**Background**

A drone-racing school flies its own fleet of first-person-view (FPV) quadcopters and pays for every repair. Pilots steer by live video from the nose. The aircraft strike gates and ground daily, and are mended beside the track between heats. The school needs a ready-built racing quadcopter in the 5-inch propeller class.

**Goals**

- 14 N of thrust from each rotor at full throttle, on a full battery (16.8 V).
- At least three minutes of mixed racing on one battery.
- Carry an action camera of up to 130 g, besides the battery.
- The pilot's view can be set by hand anywhere from level to 45° upward.
- Video and control hold at 500 m in open ground.
- The structure that carries a rotor can be replaced at the track with hand keys, without soldering and without taking the electronics apart.

**Constraints**

- 400 aircraft a year.
- Mass without battery and action camera: 450 g at most.
- Width and length over the turning propellers: 325 mm each at most.
- Battery: the school's four-cell lithium polymer packs, 14.8 V nominal, 1.5 Ah, 180 g, with XT60 plugs.
- Control boards mount on the school's standard pattern: four M3 screws on a 30.5 mm square.
- Ground equipment: 2.4 GHz control and 5.8 GHz analogue video.
- Outdoor use in dry weather, up to 35 °C, with grass and dust.
- Cost: a middle-priced product. Cheap repair matters as much as the purchase price.
- Processes and suppliers are open.

## Design

**What full throttle asks**

Four rotors at 14 N give 56 N. With a 180 g battery, a 130 g camera and an aircraft near 400 g, the weight is about 7 N, so thrust is eight times weight. Without the camera everything aboard feels about 10 g, and the battery then presses on its seat with 0.18 kg × 98 m/s² = 18 N. These are the flight loads. Crashes are harder and can't be predicted, so I plan for which piece breaks and how it is changed.

**Where the rotors stand**

A 5-inch propeller sweeps 127 mm. The size limit would allow axes 198 mm apart, but arms that long bend about twice as much. I put the axes 168 mm apart sideways and 164 mm lengthwise. The discs then pass 41 and 37 mm from each other and about 6 mm from the corners of the top plate.

The boards sit in the middle between two plates, with the battery on top. A battery slung below would need tall legs and would hit the ground first.

**Arms that come off alone**

A one-piece frame saves screws, but one broken arm scraps it and the whole aircraft must be stripped. I use four separate arms. Their wedge-shaped roots meet between the lower deck and a brace plate.

Two M3 screws hold each root, and a 3.6 mm fork embraces one stack screw. To change an arm, take out its four motor screws and two root screws, ease the stack screw, cut the tape and slide the arm outward. The motor stays on its soldered leads and the boards stay in place. One shape serves all four corners, two of them turned over.

The arm is 4 mm carbon laminate, about 20 mm wide. The lever from the deck's edge to the rotor is 88 mm, so the stress is 14 × 88 / (20 × 4²/6) = 23 MPa, and the end lifts about 0.6 mm. Aluminium arms of this shape would weigh 27 g instead of 15.5 g. Four of them add 46 g and use up nearly all the mass allowance. The arms are bought, cut to this shape.

**Aluminium plates with captive threads**

The three plates are 2 mm 6061-T6, drilled, routed and anodised. Laminate would save about 20 g. But every root screw must be driven from below while boards cover the deck, so the threads have to be captive, and press nuts need a metal that flows into their undercuts. The other two plates come from the same sheet. Routing needs no tooling at 400 a year.

**How the stack sets the height**

Three boards share the 30.5 mm square: speed controller, flight controller and video transmitter. The lower two ride on silicone grommets, which shield the gyro from vibration. The stack screws end 27 mm above the deck. The battery strap, 1.4 mm thick, passes between them and the top plate. Standoffs of 30 mm leave it 3 mm; 28 mm would leave 1 mm, and the strap would foul.

The eight standoffs are turned from 5 mm aluminium, which leaves 1 mm of wall round the M3 thread.

**Motors and current**

The ideal power for 14 N through a 127 mm disc is about 300 W. At an efficiency of 65% and 30,000 rpm, that takes about 0.15 N m. A 2207 motor of 2,450 rpm per volt gives 3.9 mN m per ampere, so it needs 39 A: only 1 A under its 40 A peak, on a guessed efficiency. Hovering takes a tenth of the torque. The propeller is driven directly, with no reducer.

Thrust pulls the shaft upward against an M2 screw under the lower bearing: 14 N / 2.07 mm² = 7 MPa.

Four motors at their rated 26 A draw 104 A, which the speed controller carries for as long as the propellers' wash cools it. Full thrust needs about 155 A, for seconds only. I estimate a loss of 15.5 W at 104 A and some 50 K above the air. Windows in the deck and the brace plate, 10 mm across at the narrowest, let air reach the board's underside.

**Seeing and being heard**

The 19 mm camera hangs between two printed nylon brackets on the front standoffs. An M2 screw on each side is both pivot and clamp. A notch in the top plate lets the lens rise. The plate stops the tilt at −16° and, upward, only past 55°.

A nylon mount on the tail standoffs holds the video antenna, rising rearward at 40°, and two receiver tubes 79° apart, so that one aerial still hears when the other points badly. At 600 mW (28 dBm), the free-space loss over 500 m is 102 dB, which leaves −74 dBm before antenna gain.

**Feet and battery seat**

A nylon skid 6 mm high under each motor keeps the screw heads under the brace plate 2.35 mm off the floor. Aluminium sleeves in it take the motor screws' clamp, so no plastic creeps in that joint. Skids, brackets and antenna mount are powder-printed, since their volumes don't repay moulds.

The rubber pad is centred 22 mm behind the middle. If the bare aircraft balances at its centre, the battery there and an action camera 38 mm ahead bring the centre of mass within 2 mm of it. Without the camera it lies 7 mm back, and the rear rotors carry 54%.

**Wiring**

Three 20 AWG leads run along each arm under tape. Two 12 AWG leads rise to the XT60 plug, with a 470 µF capacitor beside them. An eight-way harness joins the two control boards. Coaxial leads run to the tail.

**Order of assembly**

1. Press the nuts and threaded spacers into the deck. Clamp the arms between deck and brace.
2. Fit standoffs, stack screws, motors and skids.
3. Fit the speed controller and solder its leads, then stack the other two boards and stick the receiver to the deck.
4. Slide the camera and tail mount down their standoffs.
5. Tape the wires; fit the top plate, pad, strap and video antenna. Propellers go on last.

**Check against the brief**

- Thrust of 14 N a rotor: to be tested; if it takes more than 40 A, a larger motor is needed.
- Three minutes: to be tested. A 1.5 Ah pack allows an average of 30 A, or 24 A with the usual fifth left in it.
- 130 g camera: met for strength. It presses 10 N on the plate over a pair of standoffs: 10 × 26/4 / (10 × 2²/6) = 10 MPa in a strip 10 mm wide, against some 240 MPa at yield. The user straps it on; there is no dedicated seat.
- View from 0 to 45°: met, with stops at −16° and past 55°.
- 500 m: to be tested.
- Arm change without soldering or unstacking: met.
- 400 a year: met; no piece made for it needs a mould.
- Mass: met at about 394 g of 450 g, though that is 13% over my first estimate of 350 g. The aluminium plates account for some 20 g of it.
- Size: met, 295 × 291 mm of 325 mm.
- Battery, plug and 30.5 mm pattern: met.
- Ground equipment: bands met, 2.4 and 5.8 GHz; the school must name its radio's protocol.
- 35 °C: to be tested with a thermocouple on the speed controller.
- Grass and dust: not shown. The boards lie open, and their coating has to be settled.
- Daily strikes: not shown; crash trials must tell which piece breaks first.
- Cost: not costed; parts and repairs have to be priced before release.

**Weak spots**

- The speed controller depends on the wash and would overheat at rated current in still air. It needs a temperature cut-back, which isn't in the model yet.
- The plug is rated at 60 A without limit, so higher currents are for bursts: full throttle's 155 A against 180 A.
- There is no fuse or switch; pulling the plug isolates. Whether that suffices is a question to the school.
- The rear blades pass about 3 mm from the receiver tubes, less at most 0.6 mm as the arm lifts. If the blades' flex, still to be measured, uses up the rest, the mount must hold the tubes higher.
- An arm with its motor rings near 110 Hz, which the rotor crosses at 6,600 rpm, below hover. Balance matters.
- Changing a motor, unlike an arm, needs a soldering iron.

design.py (build123d, millimetres) builds the pieces and their assembly, and ends with product, the parts list, where each made piece names the folder of its shop programs. Its other words: bodies: what moves as one, the first standing still; joins: how the copies of a body hold; joints: a tree, each at 0 in the pose drawn; holds_by: the pair that keeps a setting, or hand, or load; flexible: thin and springy; stops: copies that meet at the end of a range; cables: drawn only; order: each copy with the way it comes from, and how far; show: about six seconds of the product at work; in_place: wound, tied or threaded where it sits; carries: the load of its use; yearly: how many are made in a year; spec: the ratings, loads, sizes and flows of such a product; drives: what moves each axis; tools: tool points with their payload; balances: it walks, flies, swims or balances; tolerances: datums, sizes and fits that matter, by piece. Part 1 of 2:

FILE: design.py
"""5-inch FPV quadcopter. The nose points to -y, the aircraft's left side to +x."""

import math
from itertools import accumulate

from build123d import *


# ---- Layout
ROTOR_X, ROTOR_Y = 84, 82
ARM_L = math.hypot(ROTOR_X, ROTOR_Y)
ARM_ANGLE = math.degrees(math.atan2(ROTOR_Y, ROTOR_X))
CORNERS = [(-1, 1), (-1, -1), (1, -1), (1, 1)]  # rotors 1 to 4: rear right, front right, front left, rear left
BLADE_ANGLES = [65, 87, 65, 14]
BELL_ANGLES = [-68, -68, -68, -85]
SKID_H, ARM_T, PLATE_T, POST_H, PAD_T = 6, 4, 2, 30, 3
Z_ARM = SKID_H
Z_BRACE = Z_ARM - PLATE_T
Z_DECK = Z_ARM + ARM_T
Z_POST = Z_DECK + PLATE_T
Z_TOP = Z_POST + POST_H
Z_PAD = Z_TOP + PLATE_T

# ---- Screws
M1_6, M2, M3, M5 = 1.6, 2, 3, 5
M2_CLEAR, M3_CLEAR = 2.4, 3.2
BUTTON_D, BUTTON_H = 5.7, 1.65  # ISO 7380 M3
PAN_D, PAN_H = 2, 0.8  # ISO 7045 heads, in thread diameters
CLINCH_D, CLINCH_H, CLINCH_SHANK, CLINCH_DEEP = 6.3, 1.5, 4.2, 0.9  # press nut M3
POST_SCREW_L, LONG_SCREW_L, STACK_SCREW_L, SMALL_SCREW_L, BOARD_SCREW_L = 8, 10, 35, 5, 4

# ---- Frame
NOSE_POST, MID_POST, TAIL_POST = (11, -69), (13, 38), (11, 67)
POSTS = [(s * x, y) for x, y in (NOSE_POST, (MID_POST[0], -MID_POST[1]), MID_POST, TAIL_POST) for s in (-1, 1)]
POST_D, POST_CHAMFER, POST_THREAD, POST_TAP_DRILL, POST_DRILLED = 5, 0.2, 7.5, 2.5, 10
KNURL_D = 5.2  # over the crests that the knurl raises
STACK = 30.5  # standard flight stack: four M3 on a square
STACK_HOLES = [(sx * STACK / 2, sy * STACK / 2) for sx, sy in CORNERS]
ROOT_PAIR = [(5.5, 14), (14, 5.5)]  # the two screws of an arm
ROOT_HOLES = [(sx * x, sy * y) for sx, sy in CORNERS for x, y in ROOT_PAIR]
ROOT_W, NECK_W, NECK_AT = 20.5, 19, 97
ROOT_GAP, ROOT_TIP, FORK_W = 0.2, 5, 3.6  # from a root to the frame's middle planes, the blunt end of the wedge, and its slot
FORK_LEAD_IN = 0.8
BUMPER = [(14, 17.5, 5), (18, 8.5, 5), (4, -16, 12)]  # corners of the motor pad from the rotor's axis, and their radii
MOTOR_PCD, SHAFT_WINDOW = 16, 7  # standard 16 mm motor pattern, M3
NOSE_Y, TAIL_Y = -73, 71.5
POST_MARGIN = 4
LOBE_W, LOBE_FROM, LOBE_TO, LOBE_END = 42, 6.5, 20, 28
WAIST_W = 32  # leaves the press nuts over 4.8 to the edge
DECK_WINDOW, BRACE_WINDOW = 18, 10  # cooling holes under the stack
TOP_WINDOW_W, TOP_WINDOW_L, TOP_WINDOW_R, TOP_WINDOW_AT = 17, 17, 3, (3.5, 24, 44.5)  # lighten the plate under the pad
BRACE_END = 23
TOP_W, TOP_END_W = 32, 30.5
NOTCH_W, NOTCH_Y = 13.5, -55.5  # camera notch
SIDE_NOTCH_R, SIDE_NOTCH_DEEP = 3, 2
SLOT_X, SLOT_Y, SLOT_L, SLOT_W = 3.5, 66.5, 6, 2.5  # for a cable tie
PAD_W, PAD_FRONT, PAD_REAR, PAD_FRONT_BITE, PAD_REAR_BITE = 30.5, -19, 65, 11, 8
PAD_NOTCHES, PAD_NOTCH_X, PAD_NOTCH_W = (3, 16, MID_POST[1]), 12.8, 6.4
SKID_D, SKID_SOLE_D, SKID_FLANGE, SKID_POCKET, SKID_BORE = 24, 22, 2.5, 6.4, 6
SKID_SLEEVE_D, SKID_HOLE = 4.5, 4.7  # metal sleeves as long as the flange is thick take the motor screws' clamp

# ---- Motor 2207, a catalogue unit that comes balanced. Heights from the top of the arm
BASE_D, BASE_T, SCALLOP_AT, SCALLOP_R = 22, 4, 12.5, 5.2
SHOULDER_D, TUBE_TOP, STEP_D = 12.4, 14.5, 7.8
BEARING_BORE, BEARING_D, BEARING_W, INNER_RING_D, OUTER_RING_BORE = 4, 9, 4, 5.6, 6  # bearing 684
BEARING_Z = (1.5, TUBE_TOP - BEARING_W)
STATOR_D, STATOR_BORE, STATOR_Z, STATOR_H, SLOTS = 22, 11, 7, 7, 12
YOKE_D, TOOTH_W, SHOE_T, SLOT_MOUTH = 13.4, 1.6, 0.8, 1.1
COIL_FROM, COIL_TO, COIL_ROOT_W, COIL_TIP_W, END_TURN = 6.9, 9.8, 3.4, 4.8, 1.3
POLES, AIR_GAP, MAGNET_ARC, FINGER_ARC, FINGER_L = 14, 0.25, 21, 4.5, 3  # fingers of the cap space the magnets and pilot the ring
BELL_D, RING_BORE, RING_Z, RING_H = 28, 26.2, 6, 9
EDGE, LEAD_IN, RING_CHAMFER = 0.3, 0.3, 0.15
CAP_Z, SKIRT_Z = RING_Z + RING_H, STATOR_Z + STATOR_H
SKIRT_BORE, CAP_ROOF, RIM_Z, RIM_W, RIM_LIP, CONE_Z, SEAT_Z, SEAT_D = 24.4, 15.8, 17, 0.9, 0.4, 19, 19.5, 11
WINDOWS, WINDOW_ARC, WINDOW_FROM, WINDOW_TO, WINDOW_R = 3, 76, 6.2, 12, 1.7
HUB_BORE = 5.2
SHAFT_Z, SHAFT_TOP, THREAD_FROM = BEARING_Z[0] - 0.05, 33, 24
LAND_D, LAND_H, COLLAR_D = 5.4, 0.3, 6.8
HOLLOW_D, HOLLOW_L, RETAINER_THREAD = 2.3, 3, 5.5  # the hollow in the tip ends above the nut's loaded threads
WASHER_D, WASHER_BORE, WASHER_T = 5, 2.2, 0.3

# ---- Propeller 5 x 4.3 x 3, a catalogue part that comes balanced
PROP_D, PROP_PITCH, BLADES, HUB_D, HUB_H, HUB_R, PROP_BORE = 127, 109, 3, 12.5, 6.5, 0.4, 5
STEEPEST, CAMBER, TRAILING_EDGE = 27, 0.04, 0.25
BLADE = [  # radius, chord, thickness; the middle of the chord, forward and up
    (4.5, 7.5, 2.2, 0.3, 3.5),
    (10, 11.8, 1.7, 0.4, 4),
    (17, 14.6, 1.4, 0.1, 4.3),
    (24, 14.3, 1.2, 0, 4.3),
    (36, 11.4, 1, 0, 3.9),
    (48, 8.7, 0.8, 0, 3.6),
    (57, 6.7, 0.6, 0, 3.5),
    (61.5, 5.4, 0.5, 0, 3.6),
    (PROP_D / 2, 3.8, 0.4, -0.6, 3.8),
]
NUT_AF, NUT_FLANGE_D, NUT_FLANGE_H, NUT_HEX_H, NUT_H = 8, 11.8, 1.2, 4.4, 6.2  # flanged lock nut M5

# ---- Stack
GROMMET_D, GROMMET_H, BOARD_HOLE, SPACER_D = 6.6, 5, 4, 5
LOCK_SPACER_H, MID_SPACER_H, TOP_SPACER_H = 3, 5, 4
LOCK_SPACER_D, LOCK_SHANK_D, LOCK_SHANK_L = 5.5, 4.25, 1.5  # broaching standoff M3
BOARD_T, VTX_T = 1.6, 1.2
GROMMET_Z = (Z_POST + LOCK_SPACER_H, Z_POST + LOCK_SPACER_H + GROMMET_H + MID_SPACER_H)
Z_ESC, Z_FC = (z + (GROMMET_H - BOARD_T) / 2 for z in GROMMET_Z)
Z_VTX = GROMMET_Z[1] + GROMMET_H + TOP_SPACER_H
ESC_W, ESC_L, ESC_CORNER, ESC_TAB_X, ESC_TAB_W, BOARD_R = 38, 44, 3.5, -25, 14, 3
ESC_WING_X, ESC_WING_W = 24, 16  # for the socket and the regulators
FC_W = 37
PHASE_PITCH, PHASE_Y = 5.2, 20  # motor pads along the front and rear edges
BATTERY_X, XT60_PITCH, BATTERY_HOLE = -21.8, 7.2, 3.7
BATTERY_SLOT_W, BATTERY_SLOT_END = 1.2, -19.5  # between plus and minus, so that no solder bridges them
HARNESS_X, HARNESS_WAYS, SOCKET_H = (ESC_WING_X - 0.5, FC_W / 2 - 0.5), 8, 2.9  # JST SH sockets on the left edges of both boards
HARNESS_PLUG_OUT, HARNESS_PLUG_W, HARNESS_PLUG_T = 2, 9, 2.8  # JST SHR-08V-S
FC_PAD_Y, FC_PAD_PITCH = 17, 2  # solder pads of the flight controller
CAMERA_PAD_X, VTX_PAD_X, RX_PAD_X = -9, -9, 3  # the first of each row
VTX_W, VTX_EAR_D, SHIELD_W, SHIELD_L, SHIELD_H = 29, 6.5, 27, 22, 2.6
STACK_NUT_AF, STACK_NUT_H = 5.5, 2.4
RX_Y, RX_W, RX_L, RX_T, RX_CHIP_H, FOAM_T, FILM = 54, 14, 19, 1, 1.2, 1, 0.3

# ---- Battery lead
LEAD_D, LEAD_LEAN = 3.6, 12
CAPACITOR_D, CAPACITOR_H, CAPACITOR_OUT, CAPACITOR_Z, CAPACITOR_PITCH, CAPACITOR_LEAD = 10, 16, 6, 2.8, 5, 0.6
SLEEVE_L, SLEEVE_WALL = 28, 0.4
PLUG_AT, PLUG_LEAN = (-48, 0, 76.5), 41
XT60_W, XT60_T, XT60_L, XT60_CORNER, XT60_WALL, XT60_DEEP, XT60_PIN = 15.6, 8, 16, 2.6, 0.7, 8, 3.5  # XT60 plug
XT60_GRIP_W, XT60_GRIP_DEEP, XT60_RIBS, XT60_RIB_PITCH = 10.5, 0.5, 3, 1.6
BOOT_D, BOOT_L = 4.6, 11

# ---- Camera, 19 mm micro size
PIVOT_Y, PIVOT_Z, CAMERA_TILT = -59, 31.5, 8
LEAST_TILT, MOST_TILT = -16, 61  # the top plate ends it both ways
CAMERA_W, CASE_FRONT, CASE_BACK, CASE_R, CAMERA_BOARD_T, SIDE_THREAD = 19, 2.5, 4, 4, 1, 3.8
CAMERA_BOARD_HOLES, CAMERA_BOARD_CLEAR = [(-7, -6), (7, -6), (-7, 6), (7, 6)], 1.8  # across and up
HOLDER_END, LENS_BARREL_D, LENS_D, LENS_HEAD_L, LENS_END, GLASS_D = 6, 12, 14, 4, 11.7, 8.8  # M12 lens
HOLDER = [(8.6, CASE_FRONT), (7.7, 3), (7.4, 3.9), (7.4, 4.3), (7, 4.4), (7, 5), (7.2, 5.1), (7.2, HOLDER_END)]  # radius and reach: it blends into the case
LOCK_RING_W, LOCK_RING_FLUTES = 1.2, 24
CHEEK_T, CHEEK_TAIL, CHEEK_H, CHEEK_R, CHEEK_RECESS_D, CHEEK_RECESS = 3, 3.8, 9, 3.5, 4.4, 1
# The knurl opens each slit ring by 0.25, which strains it 1 %: four rings hold the 6 g camera with some 15 N and slide by hand.
GRIP_D, GRIP_H, GRIP_SPAN, GRIP_BORE = 7, 4, 16, KNURL_D - 0.25
GRIP_BORE_BAND = (-0.06, 0.15)  # the rings grip at its wide end, and still spring back at its narrow one
GRIP_SLIT = 0.8

# ---- Antennas
MOUNT_H, SLEEVE_BORE = POST_H, KNURL_D + 0.1  # the mount slides over the knurl, and deck and top plate hold it
SLEEVE_D, SLEEVE_END_D, SLEEVE_TAPER, LOWER_SLEEVE_H, UPPER_SLEEVE_H, WEB_T = 8.4, 7, 3.5, 8, 6, 3.6
WEB = [(2, 0), (4.5, 0), (5, 10), (10.5, 19), (10.5, 23), (6, MOUNT_H), (2, MOUNT_H)]  # behind the standoff, and up
BRIDGE_H = 3
SMA_Y, SMA_Z, SMA_RISE, SMA_WALL = 11.5, 22.5, 40, 3  # from the foot of the tail standoffs
SMA_D, SMA_PITCH, SMA_HOLE, SMA_AF, SMA_L, SMA_NUT_H = 6.35, 25.4 / 36, 6.5, 8, 10.5, 1.8  # SMA, 1/4-36
SMA_HEX_H, SMA_POCKET_AF, SMA_BOSS_D = 2, 8.2, 13  # a pocket keeps the socket from turning
COUPLING_FROM, COUPLING_TO, RADOME_D, RADOME_FROM, RADOME_TO = 6.5, 14, 16, 50.5, 62.5
STEM = [  # radius and height: the stepped boot, the coaxial stem, and the ribbed collar under the cap
    (2.9, COUPLING_TO), (2.9, 22), (2.1, 24.5), (2.1, 31), (1.6, 31.3), (1.6, 46),
    (2.3, 46.2), (2.8, 46.8), (2.8, 47.4), (2.3, 48), (2.3, 48.4), (2.9, 48.8), (2.9, 49.6), (3.8, RADOME_FROM),
]
AERIAL_AT, AERIAL_SPREAD, AERIAL_RISE = (10, 7.5, 19.5), 47.5, 30.5
AERIAL_D, AERIAL_BORE, AERIAL_L, AERIAL_SOCKET_D, AERIAL_SOCKET_L, AERIAL_SEAT = 3, 2, 65, 5.8, 6, 3.1
TIP_D, TIP_L, TIP_LAP, TIP_WALL = 2, 4, 4, 0.15  # shrink cap over the end of an aerial

# ---- Motor leads, tape and strap
WIRE_D, WIRE_PITCH = 1.8, 1.9
LEAD_SLEEVE_FROM, LEAD_SLEEVE_L = 14.5, 6.5
TAPE_W, TAPE_AT = 19, [65, 52, 58, 62]
STRAP_W, STRAP_T, BUCKLE_WIRE, BUCKLE_Y = 20, 1.4, 2, 9
STRAP_TAB_ROWS, STRAP_TAB_INSET, STRAP_TAB_T = 5, 0.8, 0.6  # the woven tab that is sewn on the tail
BUCKLE_BARS = [(27.5, 29), (34.5, 26)]  # x and z of the sewn-in bar and of the bar that the strap folds round
STRAP_LOOP = [  # the strap's front edge, and how much lower its rear edge lies
    (26.6, 9, 30.4, 0), (23.5, 10, 35.5, 0), (20, 11, 39.5, 0), (15.5, 11.5, 41, 0), (8, 12.5, 41.1, 0), (0, 13, 41.1, 0), (-8, 13.5, 41.1, 0),
    (-13.5, 14, 41, 0), (-16.5, 14.5, 41.6, 0), (-17.8, 15, 44.5, 0.5), (-17.6, 16, 50, 2.5), (-15.5, 16.5, 55.5, 4.5), (-11, 16.5, 60, 5.5),
    (-4.5, 16, 62.3, 6), (6, 15.5, 61.2, 6), (16, 14, 57.3, 6), (23.5, 12.5, 52, 6), (27, 12, 43, 4), (30.5, 10.5, 34, 2), (32.1, 9.3, 28.5, 0.3),
]
STRAP_TAIL = [
    (36.8, 8.6, 28.5, 0.2), (37.6, 7.3, 33, 1), (38, 6, 41, 3), (36.5, 7, 49, 4), (33, 7.5, 54, 5), (24, 11, 57.5, 4.5), (15, 14, 60.8, 4.5),
    (6, 16.5, 63.2, 4.5), (-3, 18, 64.2, 5),
]
STRAP_TAB_END = (-4.5, 18.2, 64.3, 5)

UP = (Align.CENTER, Align.CENTER, Align.MIN)
DOWN = (Align.CENTER, Align.CENTER, Align.MAX)


def turned(profile):
    """Adds the body of revolution of a profile of (radius, z)."""
    with BuildSketch(Plane.XZ) as section:
        Polygon(*profile, align=None)
    revolve(section.sketch, Axis.Z)


def rounded_outline(corners):
    """A face through corners (x, y, radius)."""
    with BuildSketch() as outline:
        with BuildLine():
            FilletPolyline(*[c[:2] for c in corners], radius=[c[2] for c in corners], close=True)
        make_face()
    return outline.sketch


def both_sides(half):
    return half + [(-x, y, r) for x, y, r in reversed(half)]


def along_arm(x, y):
    """A point of the rear left quarter in the arm's own coordinates."""
    p = Vector(x, y).rotate(Axis.Z, -ARM_ANGLE)
    return p.X, p.Y


def aerial_plane(side):
    """At the foot of a receiver antenna tube, in the mount's coordinates, with z along the tube."""
    way = Vector(0, 1, 0).rotate(Axis.X, AERIAL_RISE).rotate(Axis.Z, -side * AERIAL_SPREAD)
    return Plane((side * AERIAL_AT[0], *AERIAL_AT[1:]), z_dir=way)


ARM_ROOT_HOLES, FORK_END = [along_arm(x, y) for x, y in ROOT_PAIR], along_arm(STACK / 2, STACK / 2)
MOTOR_HOLES = [(p.position.X, p.position.Y) for p in PolarLocations(MOTOR_PCD / 2, 4, 45)]
SMA_PLANE = Plane((0, SMA_Y, SMA_Z), x_dir=(-1, 0, 0), z_dir=Vector(0, 1, 0).rotate(Axis.X, SMA_RISE))


# ======== Frame

def make_arm():
    a = math.radians(ARM_ANGLE)
    beside_y = lambda v: ((ROOT_GAP + v * math.sin(a)) / math.cos(a), v)  # the faces that meet the neighbouring roots
    beside_x = lambda v: ((ROOT_GAP + v * math.cos(a)) / math.sin(a), -v)
    with BuildPart() as arm:
        outline = rounded_outline([
            (*beside_y(ROOT_TIP), 1), (*beside_y(ROOT_W / 2), 1), (NECK_AT, NECK_W / 2, 30),
            *[(ARM_L + u, v, r) for u, v, r in BUMPER],
            (NECK_AT, -NECK_W / 2, 30), (*beside_x(ROOT_W / 2), 1), (*beside_x(ROOT_TIP), 1)])
        extrude(outline, ARM_T, dir=(0, 0, 1))
        with Locations(*ARM_ROOT_HOLES, *[(ARM_L + u, v) for u, v in MOTOR_HOLES]):
            Hole(M3_CLEAR / 2)
        with Locations((ARM_L, 0)):
            Hole(SHAFT_WINDOW / 2)
        with BuildSketch():  # forked round the stack screw: with that eased and its own two screws out, an arm slides off and the boards stay
            with Locations((0, FORK_END[1])):
                SlotCenterToCenter(2 * FORK_END[0], FORK_W)
        extrude(amount=ARM_T, mode=Mode.SUBTRACT)
        fillet(arm.edges().filter_by(Axis.Z).sort_by_distance((0, FORK_END[1], 0))[:2], FORK_LEAD_IN)
    return arm.part


def cable_tie_slots():
    with BuildSketch() as slots:
        with Locations((-SLOT_X, SLOT_Y), (SLOT_X, SLOT_Y)):
            SlotOverall(SLOT_L, SLOT_W, rotation=90)
    return slots.sketch


def make_lower_deck():
    with BuildPart() as deck:
        wide = MID_POST[0] + POST_MARGIN
        lobe = [(LOBE_W / 2, LOBE_FROM, 3), (LOBE_W / 2, LOBE_TO, 5), (wide, LOBE_END, 8), (wide, MID_POST[1] + POST_MARGIN, 30)]
        outline = rounded_outline(both_sides([
            (NOSE_POST[0] + POST_MARGIN, NOSE_Y, 3), *[(x, -y, r) for x, y, r in reversed(lobe)], (WAIST_W / 2, 0, 2), *lobe, (TAIL_POST[0] + POST_MARGIN, TAIL_Y, 3)]))
        extrude(outline, PLATE_T, dir=(0, 0, 1))
        with Locations(*POSTS):
            Hole(M3_CLEAR / 2)
        with Locations(*ROOT_HOLES, *STACK_HOLES):
            Hole(CLINCH_SHANK / 2)  # the size that press nuts and broaching standoffs ask
        Hole(DECK_WINDOW / 2)
        extrude(cable_tie_slots(), PLATE_T, mode=Mode.SUBTRACT)
    return deck.part


def make_brace_plate():  # under the arm roots
    with BuildPart() as brace:
        outline = rounded_outline(both_sides([
            (LOBE_W / 2 - 1, -BRACE_END, 6), (LOBE_W / 2 - 1, -LOBE_FROM, 3), (WAIST_W / 2, 0, 2), (LOBE_W / 2 - 1, LOBE_FROM, 3), (LOBE_W / 2 - 1, BRACE_END, 6)]))
        extrude(outline, PLATE_T, dir=(0, 0, 1))
        with Locations(*ROOT_HOLES, *STACK_HOLES):
            Hole(M3_CLEAR / 2)
        Hole(BRACE_WINDOW / 2)
    return brace.part


def make_top_plate():
    with BuildPart() as plate:
        ear = lambda y: [(TOP_W / 2, y - POST_MARGIN, 4), (MID_POST[0] + POST_MARGIN + 0.3, y, 5), (TOP_W / 2, y + POST_MARGIN, 4)]
        side_notch = [(TOP_W / 2, PAD_NOTCHES[1] - SIDE_NOTCH_R - 1, 1.5), (TOP_W / 2 - SIDE_NOTCH_DEEP - 1, PAD_NOTCHES[1], SIDE_NOTCH_R),
                      (TOP_W / 2, PAD_NOTCHES[1] + SIDE_NOTCH_R + 1, 1.5)]
        outline = rounded_outline(both_sides([
            (NOTCH_W / 2, NOTCH_Y, 5), (NOTCH_W / 2, NOSE_Y, 4), (TOP_END_W / 2, NOSE_Y, 4),
            *ear(-MID_POST[1]), *side_notch, *ear(MID_POST[1]), (TOP_END_W / 2, TAIL_Y, 4)]))
        extrude(outline, PLATE_T, dir=(0, 0, 1))
        with Locations(*POSTS):
            Hole(M3_CLEAR / 2)
        extrude(cable_tie_slots(), PLATE_T, mode=Mode.SUBTRACT)
        with BuildSketch():
            with Locations(*[(0, y) for y in TOP_WINDOW_AT]):
                RectangleRounded(TOP_WINDOW_W, TOP_WINDOW_L, TOP_WINDOW_R)
        extrude(amount=PLATE_T, mode=Mode.SUBTRACT)
    return plate.part


def make_standoff():  # the lathe knurls it all along; drawn plain
    with BuildPart() as post:
        Cylinder(POST_D / 2, POST_H, align=UP)
        chamfer(post.edges().filter_by(GeomType.CIRCLE), POST_CHAMFER)
        for end in (Plane.XY, Plane((0, 0, POST_H), z_dir=(0, 0, -1))):
            with Locations(end):
                Cylinder(M3 / 2, POST_THREAD, align=UP, mode=Mode.SUBTRACT)
                Cylinder(POST_TAP_DRILL / 2, POST_DRILLED, align=UP, mode=Mode.SUBTRACT)
    return post.part


def make_battery_pad():
    with BuildPart() as pad:
        with BuildSketch() as outline:
            with BuildLine():
                horn = PAD_W / 2 - 1.5
                Polyline((horn, PAD_FRONT), (PAD_W / 2, PAD_FRONT), (PAD_W / 2, PAD_REAR - 1.5), (horn, PAD_REAR - 1.5))
                ThreePointArc((horn, PAD_REAR - 1.5), (0, PAD_REAR - PAD_REAR_BITE), (-horn, PAD_REAR - 1.5))
                Polyline((-horn, PAD_REAR - 1.5), (-PAD_W / 2, PAD_REAR - 1.5), (-PAD_W / 2, PAD_FRONT), (-horn, PAD_FRONT))
                ThreePointArc((-horn, PAD_FRONT), (0, PAD_FRONT + PAD_FRONT_BITE), (horn, PAD_FRONT))
            make_face()
            with Locations(*[(s * (PAD_NOTCH_X + PAD_NOTCH_W), y) for y in PAD_NOTCHES for s in (-1, 1)]):
                SlotCenterToCenter(2 * PAD_NOTCH_W, PAD_NOTCH_W, mode=Mode.SUBTRACT)
            fillet([v for v in outline.vertices() if abs(abs(v.X) - PAD_W / 2) < 0.01 and PAD_FRONT + 2 < v.Y < PAD_REAR - 2], 1.5)
        extrude(amount=PAD_T)
    return pad.part


def make_skid():
    """z = 0 lies against the arm, and the sole is up."""
    with BuildPart() as skid:
        turned([(SKID_BORE / 2, 0), (SKID_D / 2, 0), (SKID_D / 2, SKID_H - 1), (SKID_SOLE_D / 2, SKID_H), (SKID_BORE / 2, SKID_H)])
        with BuildSketch(Plane.XY.offset(SKID_FLANGE)):
            with PolarLocations(MOTOR_PCD / 2 + SKID_POCKET / 2, 4, 45):
                SlotCenterToCenter(SKID_POCKET, SKID_POCKET)
        extrude(amount=SKID_H, mode=Mode.SUBTRACT)
        with Locations(*MOTOR_HOLES):
            Hole(SKID_HOLE / 2)
    return skid.part


# ======== Motor

def make_motor_base():
    seat, tube, lower_seat, upper_seat = BEARING_D / 2, STATOR_BORE / 2, BEARING_Z[0] + BEARING_W, BEARING_Z[1]
    with BuildPart() as base:
        turned([
            (seat + LEAD_IN, 0), (BASE_D / 2 - EDGE, 0), (BASE_D / 2, EDGE), (BASE_D / 2, BASE_T - EDGE), (BASE_D / 2 - EDGE, BASE_T),
            (SHOULDER_D / 2, BASE_T), (SHOULDER_D / 2, STATOR_Z), (tube, STATOR_Z), (tube, TUBE_TOP - EDGE), (tube - EDGE, TUBE_TOP),
            (seat + LEAD_IN, TUBE_TOP), (seat, TUBE_TOP - LEAD_IN), (seat, upper_seat), (STEP_D / 2, upper_seat),
            (STEP_D / 2, lower_seat), (seat, lower_seat), (seat, LEAD_IN)])
        with PolarLocations(SCALLOP_AT, 4):
            Hole(SCALLOP_R)  # air, and the way out for the leads
        with Locations(*MOTOR_HOLES):
            Cylinder(M3 / 2, BASE_T, align=UP, mode=Mode.SUBTRACT)
    return base.part


def make_stator_core():
    with BuildPart() as core:
        with BuildSketch(Plane.XY.offset(STATOR_Z)):
            Circle(STATOR_D / 2)
            Circle(STATOR_D / 2 - SHOE_T, mode=Mode.SUBTRACT)
            with PolarLocations(STATOR_D / 2, SLOTS, 180 / SLOTS):
                Rectangle(4 * SHOE_T, SLOT_MOUTH, mode=Mode.SUBTRACT)
            with PolarLocations(0, SLOTS):
                Rectangle(STATOR_D / 2 - SHOE_T / 2, TOOTH_W, align=(Align.MIN, Align.CENTER))
            Circle(YOKE_D / 2)
            Circle(STATOR_BORE / 2, mode=Mode.SUBTRACT)
        extrude(amount=STATOR_H)
    return core.part


def make_stator_winding():
    middle = STATOR_Z + STATOR_H / 2
    with BuildPart() as coil:
        for at, width in ((COIL_FROM, COIL_ROOT_W), (COIL_TO, COIL_TIP_W)):
            with BuildSketch(Plane.YZ.offset(at)):
                with Locations((0, middle)):
                    RectangleRounded(width, STATOR_H + 2 * END_TURN, 1.5)
        loft()
        with Locations((0, 0, middle)):
            Box(STATOR_D, TOOTH_W, STATOR_H, mode=Mode.SUBTRACT)
    with BuildPart() as winding:
        with PolarLocations(0, SLOTS):
            add(coil.part)
        low = STATOR_Z - END_TURN  # the wires that cross from coil to coil
        turned([(COIL_FROM - 0.4, low - 0.4), (COIL_FROM + 0.8, low - 0.4), (COIL_FROM + 0.8, low + 0.5), (COIL_FROM - 0.4, low + 0.5)])
    return winding.part


def make_ring(outside, bore, height):
    with BuildPart() as ring:
        Cylinder(outside / 2, height, align=UP)
        Hole(bore / 2)
    return ring.part


def make_bearing_inner():
    return make_ring(INNER_RING_D, BEARING_BORE, BEARING_W)


def make_bearing_outer():
    with BuildPart() as ring:
        Cylinder(BEARING_D / 2, BEARING_W, align=UP)
        chamfer(ring.edges().filter_by(GeomType.CIRCLE), 0.2)
        Hole(OUTER_RING_BORE / 2)
    return ring.part


def make_bell_cap():
    with BuildPart() as cap:
        turned([
            (HUB_BORE / 2, CAP_ROOF + LEAD_IN), (HUB_BORE / 2 + LEAD_IN, CAP_ROOF), (SKIRT_BORE / 2, CAP_ROOF), (SKIRT_BORE / 2, SKIRT_Z - FINGER_L),
            (RING_BORE / 2, SKIRT_Z - FINGER_L), (RING_BORE / 2, CAP_Z), (BELL_D / 2, CAP_Z),
            (BELL_D / 2, RIM_Z - EDGE), (BELL_D / 2 - EDGE, RIM_Z), (BELL_D / 2 - RIM_W, RIM_Z), (BELL_D / 2 - RIM_W - RIM_LIP, RIM_Z - RIM_LIP),
            (SEAT_D / 2 + 0.5, CONE_Z), (SEAT_D / 2, SEAT_Z), (HUB_BORE / 2, SEAT_Z)])
        with BuildSketch(Plane.XY.offset(SKIRT_Z)):
            with PolarLocations(0, POLES):
                add(sector(STATOR_D / 2, BELL_D / 2, 360 / POLES - FINGER_ARC))
        extrude(amount=-FINGER_L, mode=Mode.SUBTRACT)  # a pocket for each magnet
        with PolarLocations(0, WINDOWS):
            add(extrude(bell_window(), SEAT_Z, dir=(0, 0, 1), mode=Mode.PRIVATE), mode=Mode.SUBTRACT)
    return cap.part


def sector(inner, outer, arc):
    """A piece of a ring, about +x."""
    with BuildSketch() as piece:
        with BuildLine():
            near, far = CenterArc((0, 0), inner, -arc / 2, arc), CenterArc((0, 0), outer, -arc / 2, arc)
            Line(near @ 0, far @ 0)
            Line(near @ 1, far @ 1)
        make_face()
    return piece.sketch


def bell_window():
    with BuildSketch() as window:
        add(sector(WINDOW_FROM, WINDOW_TO, WINDOW_ARC))
        fillet(window.vertices(), WINDOW_R)
    return window.sketch


def make_flux_ring():
    with BuildPart() as ring:
        Cylinder(BELL_D / 2, RING_H, align=UP)
        Hole(RING_BORE / 2)
        chamfer(ring.edges().filter_by(GeomType.CIRCLE), RING_CHAMFER)
    return ring.part


def make_magnet():  # north and south face the stator in turn
    with BuildPart() as magnet:
        extrude(sector(STATOR_D / 2 + AIR_GAP, RING_BORE / 2, MAGNET_ARC), STATOR_H, dir=(0, 0, 1))
    return magnet.part


def make_motor_shaft():
    seat, journal = HUB_BORE / 2, BEARING_BORE / 2
    with BuildPart() as shaft:
        turned([
            (0, SHAFT_Z), (journal - 0.2, SHAFT_Z), (journal, SHAFT_Z + 0.2), (journal, TUBE_TOP), (LAND_D / 2, TUBE_TOP), (LAND_D / 2, TUBE_TOP + LAND_H),
            (COLLAR_D / 2, TUBE_TOP + LAND_H), (COLLAR_D / 2, CAP_ROOF), (seat, CAP_ROOF), (seat, SEAT_Z - 0.6), (M5 / 2, SEAT_Z - 0.1),
            (M5 / 2, SHAFT_TOP - 0.5), (M5 / 2 - 0.5, SHAFT_TOP), (0, SHAFT_TOP)])
        with Locations((0, 0, SHAFT_TOP)):
            Hole(HOLLOW_D / 2, HOLLOW_L)
        with Locations((0, 0, SHAFT_Z)):
            Cylinder(M2 / 2, RETAINER_THREAD, align=UP, mode=Mode.SUBTRACT)
    return shaft.part


def make_shaft_washer():
    return make_ring(WASHER_D, WASHER_BORE, WASHER_T)


def make_lead_sleeve():
    """Shrink tube round a motor's three leads; x runs along them."""
    with BuildPart() as sleeve:
        with BuildSketch(Plane.YZ):
            with Locations((0, WIRE_PITCH / 2 + FILM)):
                SlotCenterToCenter(2 * WIRE_PITCH, WIRE_PITCH + 2 * FILM)
                SlotCenterToCenter(2 * WIRE_PITCH, WIRE_PITCH, mode=Mode.SUBTRACT)
        extrude(amount=LEAD_SLEEVE_L)
    return sleeve.part


# ======== Propellers

def blade_section(row, hand):
    """A cambered NACA four-digit aerofoil, set at the pitch's angle."""
    r, chord, thick, forward, high = row
    angle = min(math.atan(PROP_PITCH / (2 * math.pi * r)), math.radians(STEEPEST))
    ahead, up = Vector(0, hand * math.cos(angle), math.sin(angle)), Vector(0, -hand * math.sin(angle), math.cos(angle))
    points = []
    for k in range(-6, 7):  # from the trailing edge along the face, round the nose, and over the back
        s = (k / 6) ** 2
        half = 5 * (thick - TRAILING_EDGE / 3) * (0.297 * math.sqrt(s) - 0.126 * s - 0.352 * s ** 2 + 0.284 * s ** 3 - 0.103 * s ** 4) + TRAILING_EDGE / 2 * s
        points.append(Vector(r, hand * forward, high) + ahead * chord * (0.5 - s) + up * (4 * CAMBER * chord * s * (1 - s) + math.copysign(half, k)))
    return Face(Wire([Edge.make_spline(points, parameters=list(range(len(points)))), Edge.make_line(points[-1], points[0])]))


def blade(hand):
    with BuildPart() as one:
        loft([blade_section(row, hand) for row in BLADE])
    return one.part


def make_propeller(hand):
    """hand 1 turns anticlockwise seen from above, -1 clockwise."""
    with BuildPart() as propeller:
        Cylinder(HUB_D / 2, HUB_H, align=UP)
        fillet(propeller.edges().filter_by(GeomType.CIRCLE), HUB_R)
        with PolarLocations(0, BLADES):
            add(blade(hand))
        Hole(PROP_BORE / 2)
    return propeller.part


def make_propeller_cw():
    return make_propeller(-1)


def make_propeller_ccw():
    return make_propeller(1)


def hexagon(across_flats, height, z=0):
    """Adds a hexagon with its corners turned off."""
    corner, flat = across_flats / math.sqrt(3), across_flats / 2
    with BuildPart(mode=Mode.PRIVATE) as prism:
        turned([(0, z), (flat, z), (corner, z + 0.35), (corner, z + height - 0.35), (flat, z + height), (0, z + height)])
        with BuildSketch(Plane.XY.offset(z)):
            RegularPolygon(flat - 0.01, 6, major_radius=False)
        extrude(amount=height, mode=Mode.INTERSECT)
    add(prism.part)


def make_propeller_nut():
    with BuildPart() as nut:
        turned([(0, 0), (NUT_FLANGE_D / 2, 0), (NUT_FLANGE_D / 2, NUT_FLANGE_H - 0.4), (NUT_AF / 2 - 0.2, NUT_FLANGE_H + 0.4),
                (NUT_AF / 2 - 0.2, NUT_H - 0.7), (NUT_AF / 2 - 0.8, NUT_H), (0, NUT_H)])
        hexagon(NUT_AF, NUT_HEX_H - 0.5, 0.5)
        Hole(M5 / 2)
    return nut.part


# ======== Screws and nuts

def make_button_screw(length):
    with BuildPart() as screw:
        with BuildSketch(Plane.XZ):
            with BuildLine():
                Polyline((1.3, BUTTON_H), (0, BUTTON_H), (0, -length), (M3 / 2 - 0.35, -length), (M3 / 2, 0.35 - length), (M3 / 2, 0), (BUTTON_D / 2, 0), (BUTTON_D / 2, 0.3))
                RadiusArc((BUTTON_D / 2, 0.3), (1.3, BUTTON_H), -3)
            make_face()
        revolve(axis=Axis.Z)
        with BuildSketch(Plane.XY.offset(BUTTON_H)):
            RegularPolygon(1, 6, major_radius=False)
        extrude(amount=-1.1, mode=Mode.SUBTRACT)
    return screw.part


def make_pan_screw(d, length):
    with BuildPart() as screw:
        turned([(0, -length), (d * 3 / 8, -length), (d / 2, d / 8 - length), (d / 2, 0), (PAN_D * d / 2, 0), (PAN_D * d / 2, PAN_H * d), (0, PAN_H * d)])
        fillet(screw.edges().group_by(Axis.Z)[-1].filter_by(GeomType.CIRCLE), 0.4 * d)
        with BuildSketch(Plane.XY.offset(PAN_H * d)):
            Rectangle(d, d / 4)
            Rectangle(d / 4, d)
        extrude(amount=-d / 2, mode=Mode.SUBTRACT)
    return screw.part


def make_press_nut():
    with BuildPart() as nut:
        Cylinder(CLINCH_D / 2, CLINCH_H, align=UP)
        Cylinder(CLINCH_SHANK / 2, CLINCH_DEEP, align=DOWN)
        Hole(M3 / 2)
    return nut.part


def make_threaded_spacer():
    with BuildPart() as spacer:
        Cylinder(LOCK_SPACER_D / 2, LOCK_SPACER_H, align=UP)
        Cylinder(LOCK_SHANK_D / 2, LOCK_SHANK_L, align=DOWN)
        chamfer(spacer.edges().group_by(Axis.Z)[0], 0.2)
        Hole(M3 / 2)
    return spacer.part


def make_nut(across_flats, height, thread):
    with BuildPart() as nut:
        hexagon(across_flats, height)
        Hole(thread / 2)
    return nut.part


# ======== Stack

def make_grommet():
    flange = (GROMMET_H - BOARD_T) / 2
    with BuildPart() as grommet:
        Cylinder(GROMMET_D / 2, GROMMET_H, align=UP)
        fillet(grommet.edges().filter_by(GeomType.CIRCLE), 0.6)
        with BuildSketch(Plane.XY.offset(flange)):
            Circle(GROMMET_D)
            Circle(BOARD_HOLE / 2, mode=Mode.SUBTRACT)
        extrude(amount=BOARD_T, mode=Mode.SUBTRACT)
        Hole(M3 / 2 + 0.05)
    return grommet.part


def make_speed_controller():
    with BuildPart() as board:
        x, y, tab, wing, slot = ESC_W / 2, ESC_L / 2, ESC_TAB_W / 2, ESC_WING_W / 2, BATTERY_SLOT_W / 2
        rear = [(ESC_WING_X, wing, 2), (x, wing, 1), (x, y - ESC_CORNER, BOARD_R), (x - ESC_CORNER, y, 1), (ESC_CORNER - x, y, 1), (-x, y - ESC_CORNER, BOARD_R),
                (-x, tab, 1), (ESC_TAB_X, tab, 1), (ESC_TAB_X, slot, 0.5), (BATTERY_SLOT_END, slot, 0.5)]
        outline = rounded_outline(rear + [(u, -v, r) for u, v, r in reversed(rear)])
        extrude(outline, BOARD_T, dir=(0, 0, 1))
        with Locations(*STACK_HOLES):
            Hole(BOARD_HOLE / 2)
        with Locations((BATTERY_X, -XT60_PITCH / 2), (BATTERY_X, XT60_PITCH / 2)):
            Hole(BATTERY_HOLE / 2)
    return board.part


def make_flight_controller():
    with BuildPart() as board:
        with BuildSketch():
            RectangleRounded(FC_W, FC_W, BOARD_R)
        extrude(amount=BOARD_T)
        with Locations(*STACK_HOLES):
            Hole(BOARD_HOLE / 2)
    return board.part


def make_harness_plug():  # only what stands out of the socket is drawn
    with BuildPart() as plug:
        Box(HARNESS_PLUG_OUT, HARNESS_PLUG_W, HARNESS_PLUG_T, align=(Align.MIN, Align.CENTER, Align.CENTER))
        chamfer(plug.edges().filter_by(Axis.X), 0.3)
    return plug.part


def make_video_transmitter():
    with BuildPart() as board:
        with BuildSketch():
            Rectangle(VTX_W, STACK + VTX_EAR_D - 1)
            with Locations(*STACK_HOLES):
                Circle(VTX_EAR_D / 2)
        extrude(amount=VTX_T)
        with Locations(*STACK_HOLES):
            Hole(M3_CLEAR / 2)
        with Locations((VTX_PAD_X + 1.5 * FC_PAD_PITCH, STACK / 2, 0)):
            Box(9, 4, 2.4, align=DOWN)  # socket for supply, video and control
        with Locations((0, STACK / 2, VTX_T)):
            Box(3.4, 5, 3.2, align=UP)  # MMCX socket
    return board.part


def make_transmitter_shield():
    with BuildPart() as shield:
        Box(SHIELD_W, SHIELD_L, SHIELD_H, align=UP)
        fillet(shield.edges().group_by(Axis.Z)[-1], 0.5)
        Box(SHIELD_W - 2 * FILM, SHIELD_L - 2 * FILM, SHIELD_H - FILM, align=UP, mode=Mode.SUBTRACT)
    return shield.part


def make_receiver():
    with BuildPart() as receiver:
        Box(RX_W, RX_L, RX_T, align=UP)
        with Locations((-2.5, -3, RX_T), (2, 3, RX_T)):
            Box(5, 5, RX_CHIP_H, align=UP)  # processor and radio
        with Locations((-4.5, RX_L / 2 - 2, RX_T), (4.5, RX_L / 2 - 2, RX_T)):
            Cylinder(1.1, RX_CHIP_H, align=UP)  # U.FL sockets
    return receiver.part


def make_receiver_sleeve():
    with BuildPart() as sleeve:
        with BuildSketch(Plane.XZ):
            with Locations((0, (RX_T + RX_CHIP_H) / 2)):
                RectangleRounded(RX_W + 2 * FILM, RX_T + RX_CHIP_H + 2 * FILM, 0.7)
                Rectangle(RX_W, RX_T + RX_CHIP_H, mode=Mode.SUBTRACT)
        extrude(amount=RX_L / 2, both=True)
    return sleeve.part


def make_foam_tape():  # under the receiver
    with BuildPart() as tape:
        Box(RX_W - 2, RX_L - 2, FOAM_T, align=UP)
    return tape.part


# ======== Battery lead

def make_capacitor():
    """About the middle of the battery pads, on the board's top face."""
    can = Rot(0, -LEAD_LEAN, 0) * Pos(-CAPACITOR_OUT, 0, CAPACITOR_Z)
    with BuildPart() as capacitor:
        with Locations(can):
            Cylinder(CAPACITOR_D / 2, CAPACITOR_H, align=UP)
        fillet(capacitor.edges().filter_by(GeomType.CIRCLE), 0.6)
        foot = can.position.X
        for side in (-1, 1):
            with Locations((foot, side * CAPACITOR_PITCH / 2, 0.1)):
                Cylinder(CAPACITOR_LEAD / 2 + 0.1, CAPACITOR_Z, align=UP)
            with Locations(Pos(foot, side * CAPACITOR_PITCH / 2, CAPACITOR_LEAD / 2) * Rot(0, 90, 0)):
                Cylinder(CAPACITOR_LEAD / 2, -foot - LEAD_D / 2, align=UP)  # bent over onto its pad
    return capacitor.part


def sleeve_section(z, out, radius, wall):
    """The band that three circles span: the two battery leads and what lies beside them."""
    circles = [(Vector(0, -XT60_PITCH / 2, z), LEAD_D / 2 + 0.1 + wall), (Vector(0, XT60_PITCH / 2, z), LEAD_D / 2 + 0.1 + wall), (Vector(-out, 0, z), radius + wall)]
    normals = []
    for (a, ra), (b, rb) in zip(circles, circles[1:] + circles[:1]):
        normals.append((b - a).normalized().rotate(Axis.Z, -math.degrees(math.acos((ra - rb) / (b - a).length))))
    edges = []
    for k, (centre, r) in enumerate(circles):
        before, after, (next_centre, next_r) = normals[k - 1], normals[k], circles[(k + 1) % 3]
        middle = (after - before).rotate(Axis.Z, -90).normalized()
        edges += [Edge.make_three_point_arc(centre + before * r, centre + middle * r, centre + after * r), Edge.make_line(centre + after * r, next_centre + after * next_r)]
    return Face(Wire(edges))


def make_capacitor_sleeve():
    top = CAPACITOR_Z + CAPACITOR_H
    rows = [(CAPACITOR_Z, CAPACITOR_OUT, CAPACITOR_D / 2), (top, CAPACITOR_OUT, CAPACITOR_D / 2),
            (top + 0.7, 5.7, 4.7), (top + 1.3, 5, 4.3), (top + 2, 4, 3.9), (top + 3.5, 3.3, 3.5), (SLEEVE_L, 2.8, 3.2)]  # it shrinks in over the can's shoulder
    with BuildPart() as sleeve:
        loft([sleeve_section(*row, SLEEVE_WALL) for row in rows], ruled=True)
        loft([sleeve_section(*row, 0) for row in rows], ruled=True, mode=Mode.SUBTRACT)
    return sleeve.part


def xt60_outline(inset):
    t, w, c = XT60_T / 2 - inset, XT60_W / 2 - inset, XT60_CORNER - inset / 2
    return rounded_outline([(-t, -w, 0.4), (t, -w, 0.4), (t, w - c, 0.4), (t - c, w, 0.4), (c - t, w, 0.4), (-t, w - c, 0.4)])


def make_plug_housing():
    with BuildPart() as housing:
        extrude(xt60_outline(0), XT60_L, dir=(0, 0, 1))
        extrude(Pos(0, 0, XT60_L) * xt60_outline(XT60_WALL), XT60_DEEP, dir=(0, 0, -1), mode=Mode.SUBTRACT)
        for side in (-1, 1):  # sunk finger grips with ribs
            with BuildSketch(Plane.YZ.offset(side * XT60_T / 2)):
                with Locations((-XT60_CORNER / 2, (XT60_L - XT60_DEEP + 1) / 2)):
                    RectangleRounded(XT60_GRIP_W, XT60_L - XT60_DEEP - 1, 0.5)
                    with GridLocations(0, XT60_RIB_PITCH, 1, XT60_RIBS):
                        Rectangle(XT60_GRIP_W - 2, XT60_RIB_PITCH / 3, mode=Mode.SUBTRACT)
            extrude(amount=-side * XT60_GRIP_DEEP, mode=Mode.SUBTRACT)
        with Locations((0, -XT60_PITCH / 2), (0, XT60_PITCH / 2)):
            Hole(XT60_PIN / 2)
    return housing.part


def make_plug_pin():
    with BuildPart() as pin:
        Cylinder(XT60_PIN / 2, XT60_L - 0.4, align=UP)
        chamfer(pin.edges().group_by(Axis.Z)[-1], 0.4)
        with BuildSketch(Plane.XY.offset(XT60_L)):
            Rectangle(XT60_PIN + 1, 0.4)
            Rectangle(0.4, XT60_PIN + 1)
            Circle(0.8)
        extrude(amount=-6, mode=Mode.SUBTRACT)  # slit so that it springs
    return pin.part


def make_terminal_boot():
    return make_ring(BOOT_D, LEAD_D + 0.2, BOOT_L)


# ======== Camera, about its pivot, looking to -y

def make_camera_case():
    with BuildPart() as case:
        with BuildSketch(Plane.XZ.offset(-CASE_BACK)):
            RectangleRounded(CAMERA_W, CAMERA_W, CASE_R)
        extrude(amount=CASE_BACK + CASE_FRONT)
        chamfer(case.edges().group_by(Axis.Y)[0], 0.6)
        with BuildSketch(Plane.XY):
            Polygon((0, -HOLDER_END), *[(r, -y) for r, y in reversed(HOLDER)], (0, -CASE_FRONT), align=None)
        revolve(axis=Axis.Y)
        with BuildSketch(Plane.XZ.offset(HOLDER_END)):
            Circle(LENS_BARREL_D / 2)
        extrude(amount=-HOLDER_END, mode=Mode.SUBTRACT)
        with BuildSketch(Plane.XZ):
            Circle(LENS_BARREL_D / 2 - 1.5)
        extrude(amount=-CASE_BACK, mode=Mode.SUBTRACT)  # light to the sensor
        for side in (-1, 1):
            with Locations(Plane((side * CAMERA_W / 2, 0, 0), z_dir=(side, 0, 0))):
                Cylinder(M2 / 2, SIDE_THREAD, align=DOWN, mode=Mode.SUBTRACT)
        with BuildSketch(Plane.XZ.offset(-CASE_BACK)):
            with Locations(*CAMERA_BOARD_HOLES):
                Circle(M1_6 / 2)
        extrude(amount=BOARD_SCREW_L, mode=Mode.SUBTRACT)
    return case.part


def make_camera_board():
    with BuildPart() as board:
        with BuildSketch(Plane.XZ.offset(-CASE_BACK)):
            RectangleRounded(CAMERA_W, CAMERA_W, 1)
            with Locations(*CAMERA_BOARD_HOLES):
                Circle(CAMERA_BOARD_CLEAR / 2, mode=Mode.SUBTRACT)
        extrude(amount=-CAMERA_BOARD_T)
        with Locations((0, CASE_BACK + CAMERA_BOARD_T + 1.5, 3)):
            Box(8, 3, 3.4)  # socket
    return board.part


def make_camera_lens():
    """Along z, from its seat in the case."""
    head = LENS_END - LENS_HEAD_L
    with BuildPart() as lens:
        turned([(0, 0), (LENS_BARREL_D / 2, 0), (LENS_BARREL_D / 2, head), (LENS_D / 2, head), (LENS_D / 2, LENS_END - 0.3), (LENS_D / 2 - 0.3, LENS_END),
                (GLASS_D / 2 + 0.3, LENS_END), (GLASS_D / 2, LENS_END - 0.6), (GLASS_D / 2, LENS_END - 2), (0, LENS_END - 2)])
        with BuildSketch(Plane.XY.offset(HOLDER_END)):  # the fluted ring that locks the focus
            Circle(LENS_D / 2)
            with PolarLocations(LENS_D / 2, LOCK_RING_FLUTES, 180 / LOCK_RING_FLUTES):
                Circle(0.35, mode=Mode.SUBTRACT)
        extrude(amount=LOCK_RING_W)
    return lens.part

def make_lens_glass():
    with BuildPart() as glass:
        with BuildSketch(Plane.XZ):
            with BuildLine():
                Polyline((0, LENS_END - 0.1), (0, LENS_END - 2), (GLASS_D / 2, LENS_END - 2), (GLASS_D / 2, LENS_END - 1.2))
                TangentArc((0, LENS_END - 0.1), (GLASS_D / 2, LENS_END - 1.2), tangent=(1, 0))
            make_face()
        revolve(axis=Axis.Z)
    return glass.part


def make_camera_bracket():
    """About the right nose standoff, at the pivot's height. Turned over, it serves on the left. Its rings spring onto the knurl."""
    inner, pivot, root = NOSE_POST[0] - CAMERA_W / 2, PIVOT_Y - NOSE_POST[1], KNURL_D / 2 + 0.1
    rings, bore = [(0, 0, -GRIP_SPAN / 2), (0, 0, GRIP_SPAN / 2 - GRIP_H)], GRIP_BORE / 2
    with BuildPart() as ring:
        turned([(bore + LEAD_IN, 0), (GRIP_D / 2, 0), (GRIP_D / 2, GRIP_H), (bore + LEAD_IN, GRIP_H), (bore, GRIP_H - LEAD_IN), (bore, LEAD_IN)])
        Box(GRIP_D, GRIP_SLIT, GRIP_H, align=(Align.MIN, Align.CENTER, Align.MIN), mode=Mode.SUBTRACT)
    with BuildPart() as bracket:
        with BuildSketch(Plane.YZ.offset(inner)):
            add(rounded_outline([(root, -GRIP_SPAN / 2, 0.3), (pivot + CHEEK_TAIL, -CHEEK_H / 2, CHEEK_R), (pivot + CHEEK_TAIL, CHEEK_H / 2, CHEEK_R), (root, GRIP_SPAN / 2, 0.3)]))
        extrude(amount=-CHEEK_T)
        with Locations(*rings):
            add(ring.part)
        with Locations(Plane((inner - CHEEK_T, pivot, 0), z_dir=(-1, 0, 0))):
            CounterBoreHole(M2_CLEAR / 2, CHEEK_RECESS_D / 2, CHEEK_RECESS)
    return bracket.part


# ======== Antennas

def make_antenna_mount():
    """About the foot of the tail standoffs."""
    x, sleeves = TAIL_POST[0], ((Plane.XY, LOWER_SLEEVE_H), (Plane((0, 0, MOUNT_H), x_dir=(1, 0, 0), z_dir=(0, 0, -1)), UPPER_SLEEVE_H))
    with BuildPart() as mount:
        for side in (-1, 1):
            for end, height in sleeves:
                with Locations(end * Pos(side * x, 0, height - SLEEVE_TAPER)):
                    Cylinder(SLEEVE_D / 2, height - SLEEVE_TAPER, align=DOWN)
                    Cone(SLEEVE_D / 2, SLEEVE_END_D / 2, SLEEVE_TAPER, align=UP)
            with BuildSketch(Plane.YZ.offset(side * x)):
                Polygon(*WEB, align=None)
            extrude(amount=WEB_T / 2, both=True)
            with Locations(aerial_plane(side)):
                Cylinder(AERIAL_SOCKET_D / 2, AERIAL_SOCKET_L, align=UP)
        with Locations((0, WEB[0][0], MOUNT_H)):
            Box(2 * x, WEB[-2][0] - WEB[0][0], BRIDGE_H, align=(Align.CENTER, Align.MIN, Align.MAX))
        with BuildSketch(SMA_PLANE):
            add(rounded_outline(both_sides([(SMA_AF / 2 + 1, -SMA_BOSS_D / 2 - 0.3, 2), (x - 0.5, 1.5, 1), (x - 0.5, 9, 0.5)])))
        extrude(amount=-SMA_WALL)
        with BuildSketch(SMA_PLANE.offset(-SMA_WALL)):
            Circle(SMA_BOSS_D / 2)
            RegularPolygon(SMA_POCKET_AF / 2, 6, major_radius=False, mode=Mode.SUBTRACT)
        extrude(amount=-SMA_HEX_H)
        with Locations(SMA_PLANE):
            Hole(SMA_HOLE / 2, SMA_WALL + 1)
        with Locations((-x, 0), (x, 0)):
            Hole(SLEEVE_BORE / 2)
            Cone(SLEEVE_BORE / 2 + LEAD_IN, SLEEVE_BORE / 2, LEAD_IN, align=UP, mode=Mode.SUBTRACT)
        for side in (-1, 1):
            with Locations(aerial_plane(side)):
                Cylinder(AERIAL_SEAT / 2, 2 * AERIAL_SOCKET_L, align=UP, mode=Mode.SUBTRACT)
                Cone(0, AERIAL_SEAT / 2, 0.3 * AERIAL_SEAT, align=DOWN, mode=Mode.SUBTRACT)  # the drill's point
                Cylinder(AERIAL_BORE / 2, AERIAL_SOCKET_L, align=DOWN, mode=Mode.SUBTRACT)
    return mount.part


def make_antenna_tube():
    return make_ring(AERIAL_D, AERIAL_BORE, AERIAL_L)


def make_antenna_cap():
    """z = 0 is the end of the tube."""
    grip, tip = AERIAL_D / 2, TIP_D / 2
    with BuildPart() as cap:
        turned([(grip, -TIP_LAP), (grip + TIP_WALL, -TIP_LAP), (grip + TIP_WALL, 0.2), (tip, 1.2), (tip, TIP_L), (0, TIP_L),
                (0, TIP_L - 0.4), (tip - 0.4, TIP_L - 0.4), (tip - 0.4, 1), (grip, 0)])
    return cap.part


def make_sma_socket():
    """z = 0 is the outer face of the mount."""
    with BuildPart() as socket:
        turned([(0, -SMA_WALL - 6), (1.6, -SMA_WALL - 6), (1.6, -SMA_WALL - 1), (SMA_D / 2, -SMA_WALL - 1), (SMA_D / 2, SMA_L - 0.4), (SMA_D / 2 - 0.4, SMA_L), (0, SMA_L)])
        hexagon(SMA_AF, SMA_HEX_H, -SMA_WALL - SMA_HEX_H)
    return socket.part


def make_antenna_coupling():
    with BuildPart() as coupling:
        turned([(0, COUPLING_FROM), (SMA_AF / 2 - 0.2, COUPLING_FROM), (SMA_AF / 2 - 0.2, COUPLING_TO), (0, COUPLING_TO)])
        hexagon(SMA_AF, COUPLING_TO - COUPLING_FROM - 2, COUPLING_FROM + 2)
        with Locations((0, 0, SMA_L)):
            Cylinder(SMA_D / 2, SMA_L, align=DOWN, mode=Mode.SUBTRACT)
    return coupling.part


def make_video_antenna():
    with BuildPart() as antenna:
        turned([(0, COUPLING_TO), *STEM, (RADOME_D / 2, RADOME_FROM), (RADOME_D / 2, RADOME_TO), (0, RADOME_TO)])
        for end, radius in ((0, 1.8), (-1, 0.8)):
            fillet(antenna.edges().filter_by(GeomType.CIRCLE).group_by(SortBy.RADIUS)[-1].sort_by(Axis.Z)[end], radius)
    return antenna.part


# ======== Tape and strap

def tape_section(x, wall):
    """Round the arm and over its three leads; z = 0 is the top of the arm."""
    half = (ROOT_W + (NECK_W - ROOT_W) * (x - ROOT_W / 2) / (NECK_AT - ROOT_W / 2)) / 2 + 0.03 + wall
    ridge, high = WIRE_PITCH + WIRE_D / 2, WIRE_PITCH + FILM + wall
    return Plane.YZ.offset(x) * rounded_outline(both_sides([(half, -ARM_T - wall, 0.05 + wall), (half, wall + 0.03, 0.05 + wall), (ridge, high, 1 + wall)]))


def make_wire_tape():
    start = min(TAPE_AT)
    with BuildPart() as tape:
        extrude(Pos(-start, 0, 0) * tape_section(start, FILM), TAPE_W, dir=(1, 0, 0))
        extrude(Pos(-start, 0, 0) * tape_section(start, 0), TAPE_W, dir=(1, 0, 0), mode=Mode.SUBTRACT)
    return tape.part


def ribbon(rows, inset=0, lift=0):
    """Webbing along its front edge: four ruled faces between the splines of its corners, and two ends."""
    front, sections = [Vector(row[:3]) for row in rows], []
    steps = [(b - a).normalized() for a, b in zip(front, front[1:])]
    for k, row in enumerate(rows):
        across = Vector(0, math.sqrt(STRAP_W ** 2 - row[3] ** 2), -row[3])
        way = sum(steps[max(k - 1, 0):k + 1], Vector())
        half = way.cross(across).normalized() * STRAP_T / 2
        near, far = (front[k] + across * share - half.normalized() * lift for share in (inset / STRAP_W, 1 - inset / STRAP_W))
        sections.append([near - half, near + half, far + half, far - half])
    run = [0, *accumulate((b - a).length for a, b in zip(front, front[1:]))]
    corners = [Edge.make_spline(list(points), parameters=run) for points in zip(*sections)]
    sides = [Face.make_surface_from_curves(a, b) for a, b in zip(corners, corners[1:] + corners[:1])]
    return Solid(Shell([*sides, Face(Wire.make_polygon(sections[0])), Face(Wire.make_polygon(sections[-1]))])).fix()


def make_battery_strap():
    (x, z), r = BUCKLE_BARS[1], BUCKLE_WIRE / 2 + STRAP_T / 2 + 0.1
    fold = [(x + r * math.cos(math.radians(a)), BUCKLE_Y, z + r * math.sin(math.radians(a)), 0) for a in range(190, 351, 40)]
    with BuildPart() as strap:
        add(ribbon(STRAP_LOOP + fold + STRAP_TAIL))
        add(ribbon(STRAP_TAIL[-STRAP_TAB_ROWS:-1] + [STRAP_TAB_END], STRAP_TAB_INSET, STRAP_TAB_T))
        with BuildSketch(Plane.XZ.offset(-BUCKLE_Y + 0.2)):
            with Locations(BUCKLE_BARS[0]):
                Circle(BUCKLE_WIRE / 2 + STRAP_T)  # the sewn eye
                Circle(BUCKLE_WIRE / 2, mode=Mode.SUBTRACT)
        extrude(amount=-STRAP_W - 0.6)
    return strap.part


def make_strap_buckle():
    with BuildPart() as buckle:
        with BuildLine() as ring:
            width, length = math.dist(*BUCKLE_BARS) / 2, STRAP_W / 2 + BUCKLE_WIRE + 0.5
            FilletPolyline((width, -length), (width, length), (-width, length), (-width, -length), radius=BUCKLE_WIRE, close=True)
        with BuildSketch(Plane.XZ):
            with Locations((width, 0)):
                Circle(BUCKLE_WIRE / 2)
        sweep(path=ring.wire())
    return buckle.part


# ======== Places

ARM_WAYS = [Rot(0, 0, math.degrees(math.atan2(sy * ROTOR_Y, sx * ROTOR_X))) for sx, sy in CORNERS]
ON_ARM = [Pos(0, 0, Z_DECK) * way for way in ARM_WAYS]
ARMS = [Pos(0, 0, Z_ARM) * way if sx == sy else top * Rot(180, 0, 0) for (sx, sy), way, top in zip(CORNERS, ARM_WAYS, ON_ARM)]  # two are turned over
MOTORS = [top * Pos(ARM_L, 0, 0) for top in ON_ARM]
AXES = [Pos(sx * ROTOR_X, sy * ROTOR_Y, Z_DECK) for sx, sy in CORNERS]
BELLS = [axis * Rot(0, 0, angle) for axis, angle in zip(AXES, BELL_ANGLES)]
PROPELLERS = [axis * Pos(0, 0, SEAT_Z) * Rot(0, 0, angle) for axis, angle in zip(AXES, BLADE_ANGLES)]
OVER = Rot(180, 0, 0)
CAMERA = Pos(0, PIVOT_Y, PIVOT_Z) * Rot(-CAMERA_TILT, 0, 0)
MOUNT = Pos(0, TAIL_POST[1], Z_POST)
SMA = MOUNT * SMA_PLANE.location
AERIALS = [MOUNT * aerial_plane(side).location for side in (-1, 1)]
BATTERY_PADS = Pos(BATTERY_X, 0, Z_ESC + BOARD_T)
LEAD = BATTERY_PADS * Rot(0, -LEAD_LEAN, 0)
PLUG = Pos(PLUG_AT) * Rot(0, -PLUG_LEAN, 0)
HARNESS_Z = (Z_ESC + BOARD_T + SOCKET_H / 2, Z_FC - SOCKET_H / 2)
RECEIVER = Pos(0, RX_Y, Z_POST + FOAM_T + FILM)
(X0, Z0), (X1, Z1) = BUCKLE_BARS
BUCKLE = Pos((X0 + X1) / 2, BUCKLE_Y + STRAP_W / 2, (Z0 + Z1) / 2) * Rot(0, math.degrees(math.atan2(Z0 - Z1, X1 - X0)), 0)

if __name__ == "__main__":
    arm, standoff, skid, press_nut, grommet = make_arm(), make_standoff(), make_skid(), make_press_nut(), make_grommet()
    post_screw, arm_screw, motor_screw, stack_screw = (make_button_screw(length) for length in (POST_SCREW_L, LONG_SCREW_L, LONG_SCREW_L, STACK_SCREW_L))
    retainer, camera_screw, board_screw, washer = make_pan_screw(M2, SMALL_SCREW_L), make_pan_screw(M2, SMALL_SCREW_L), make_pan_screw(M1_6, BOARD_SCREW_L), make_shaft_washer()
    base, core, winding, inner, outer = make_motor_base(), make_stator_core(), make_stator_winding(), make_bearing_inner(), make_bearing_outer()
    cap, ring, magnet, shaft, propeller_nut = make_bell_cap(), make_flux_ring(), make_magnet(), make_motor_shaft(), make_propeller_nut()
    clockwise, anticlockwise, lead_sleeve, tape = make_propeller_cw(), make_propeller_ccw(), make_lead_sleeve(), make_wire_tape()
    lock_spacer, mid_spacer, top_spacer = make_threaded_spacer(), make_ring(SPACER_D, M3_CLEAR, MID_SPACER_H), make_ring(SPACER_D, M3_CLEAR, TOP_SPACER_H)
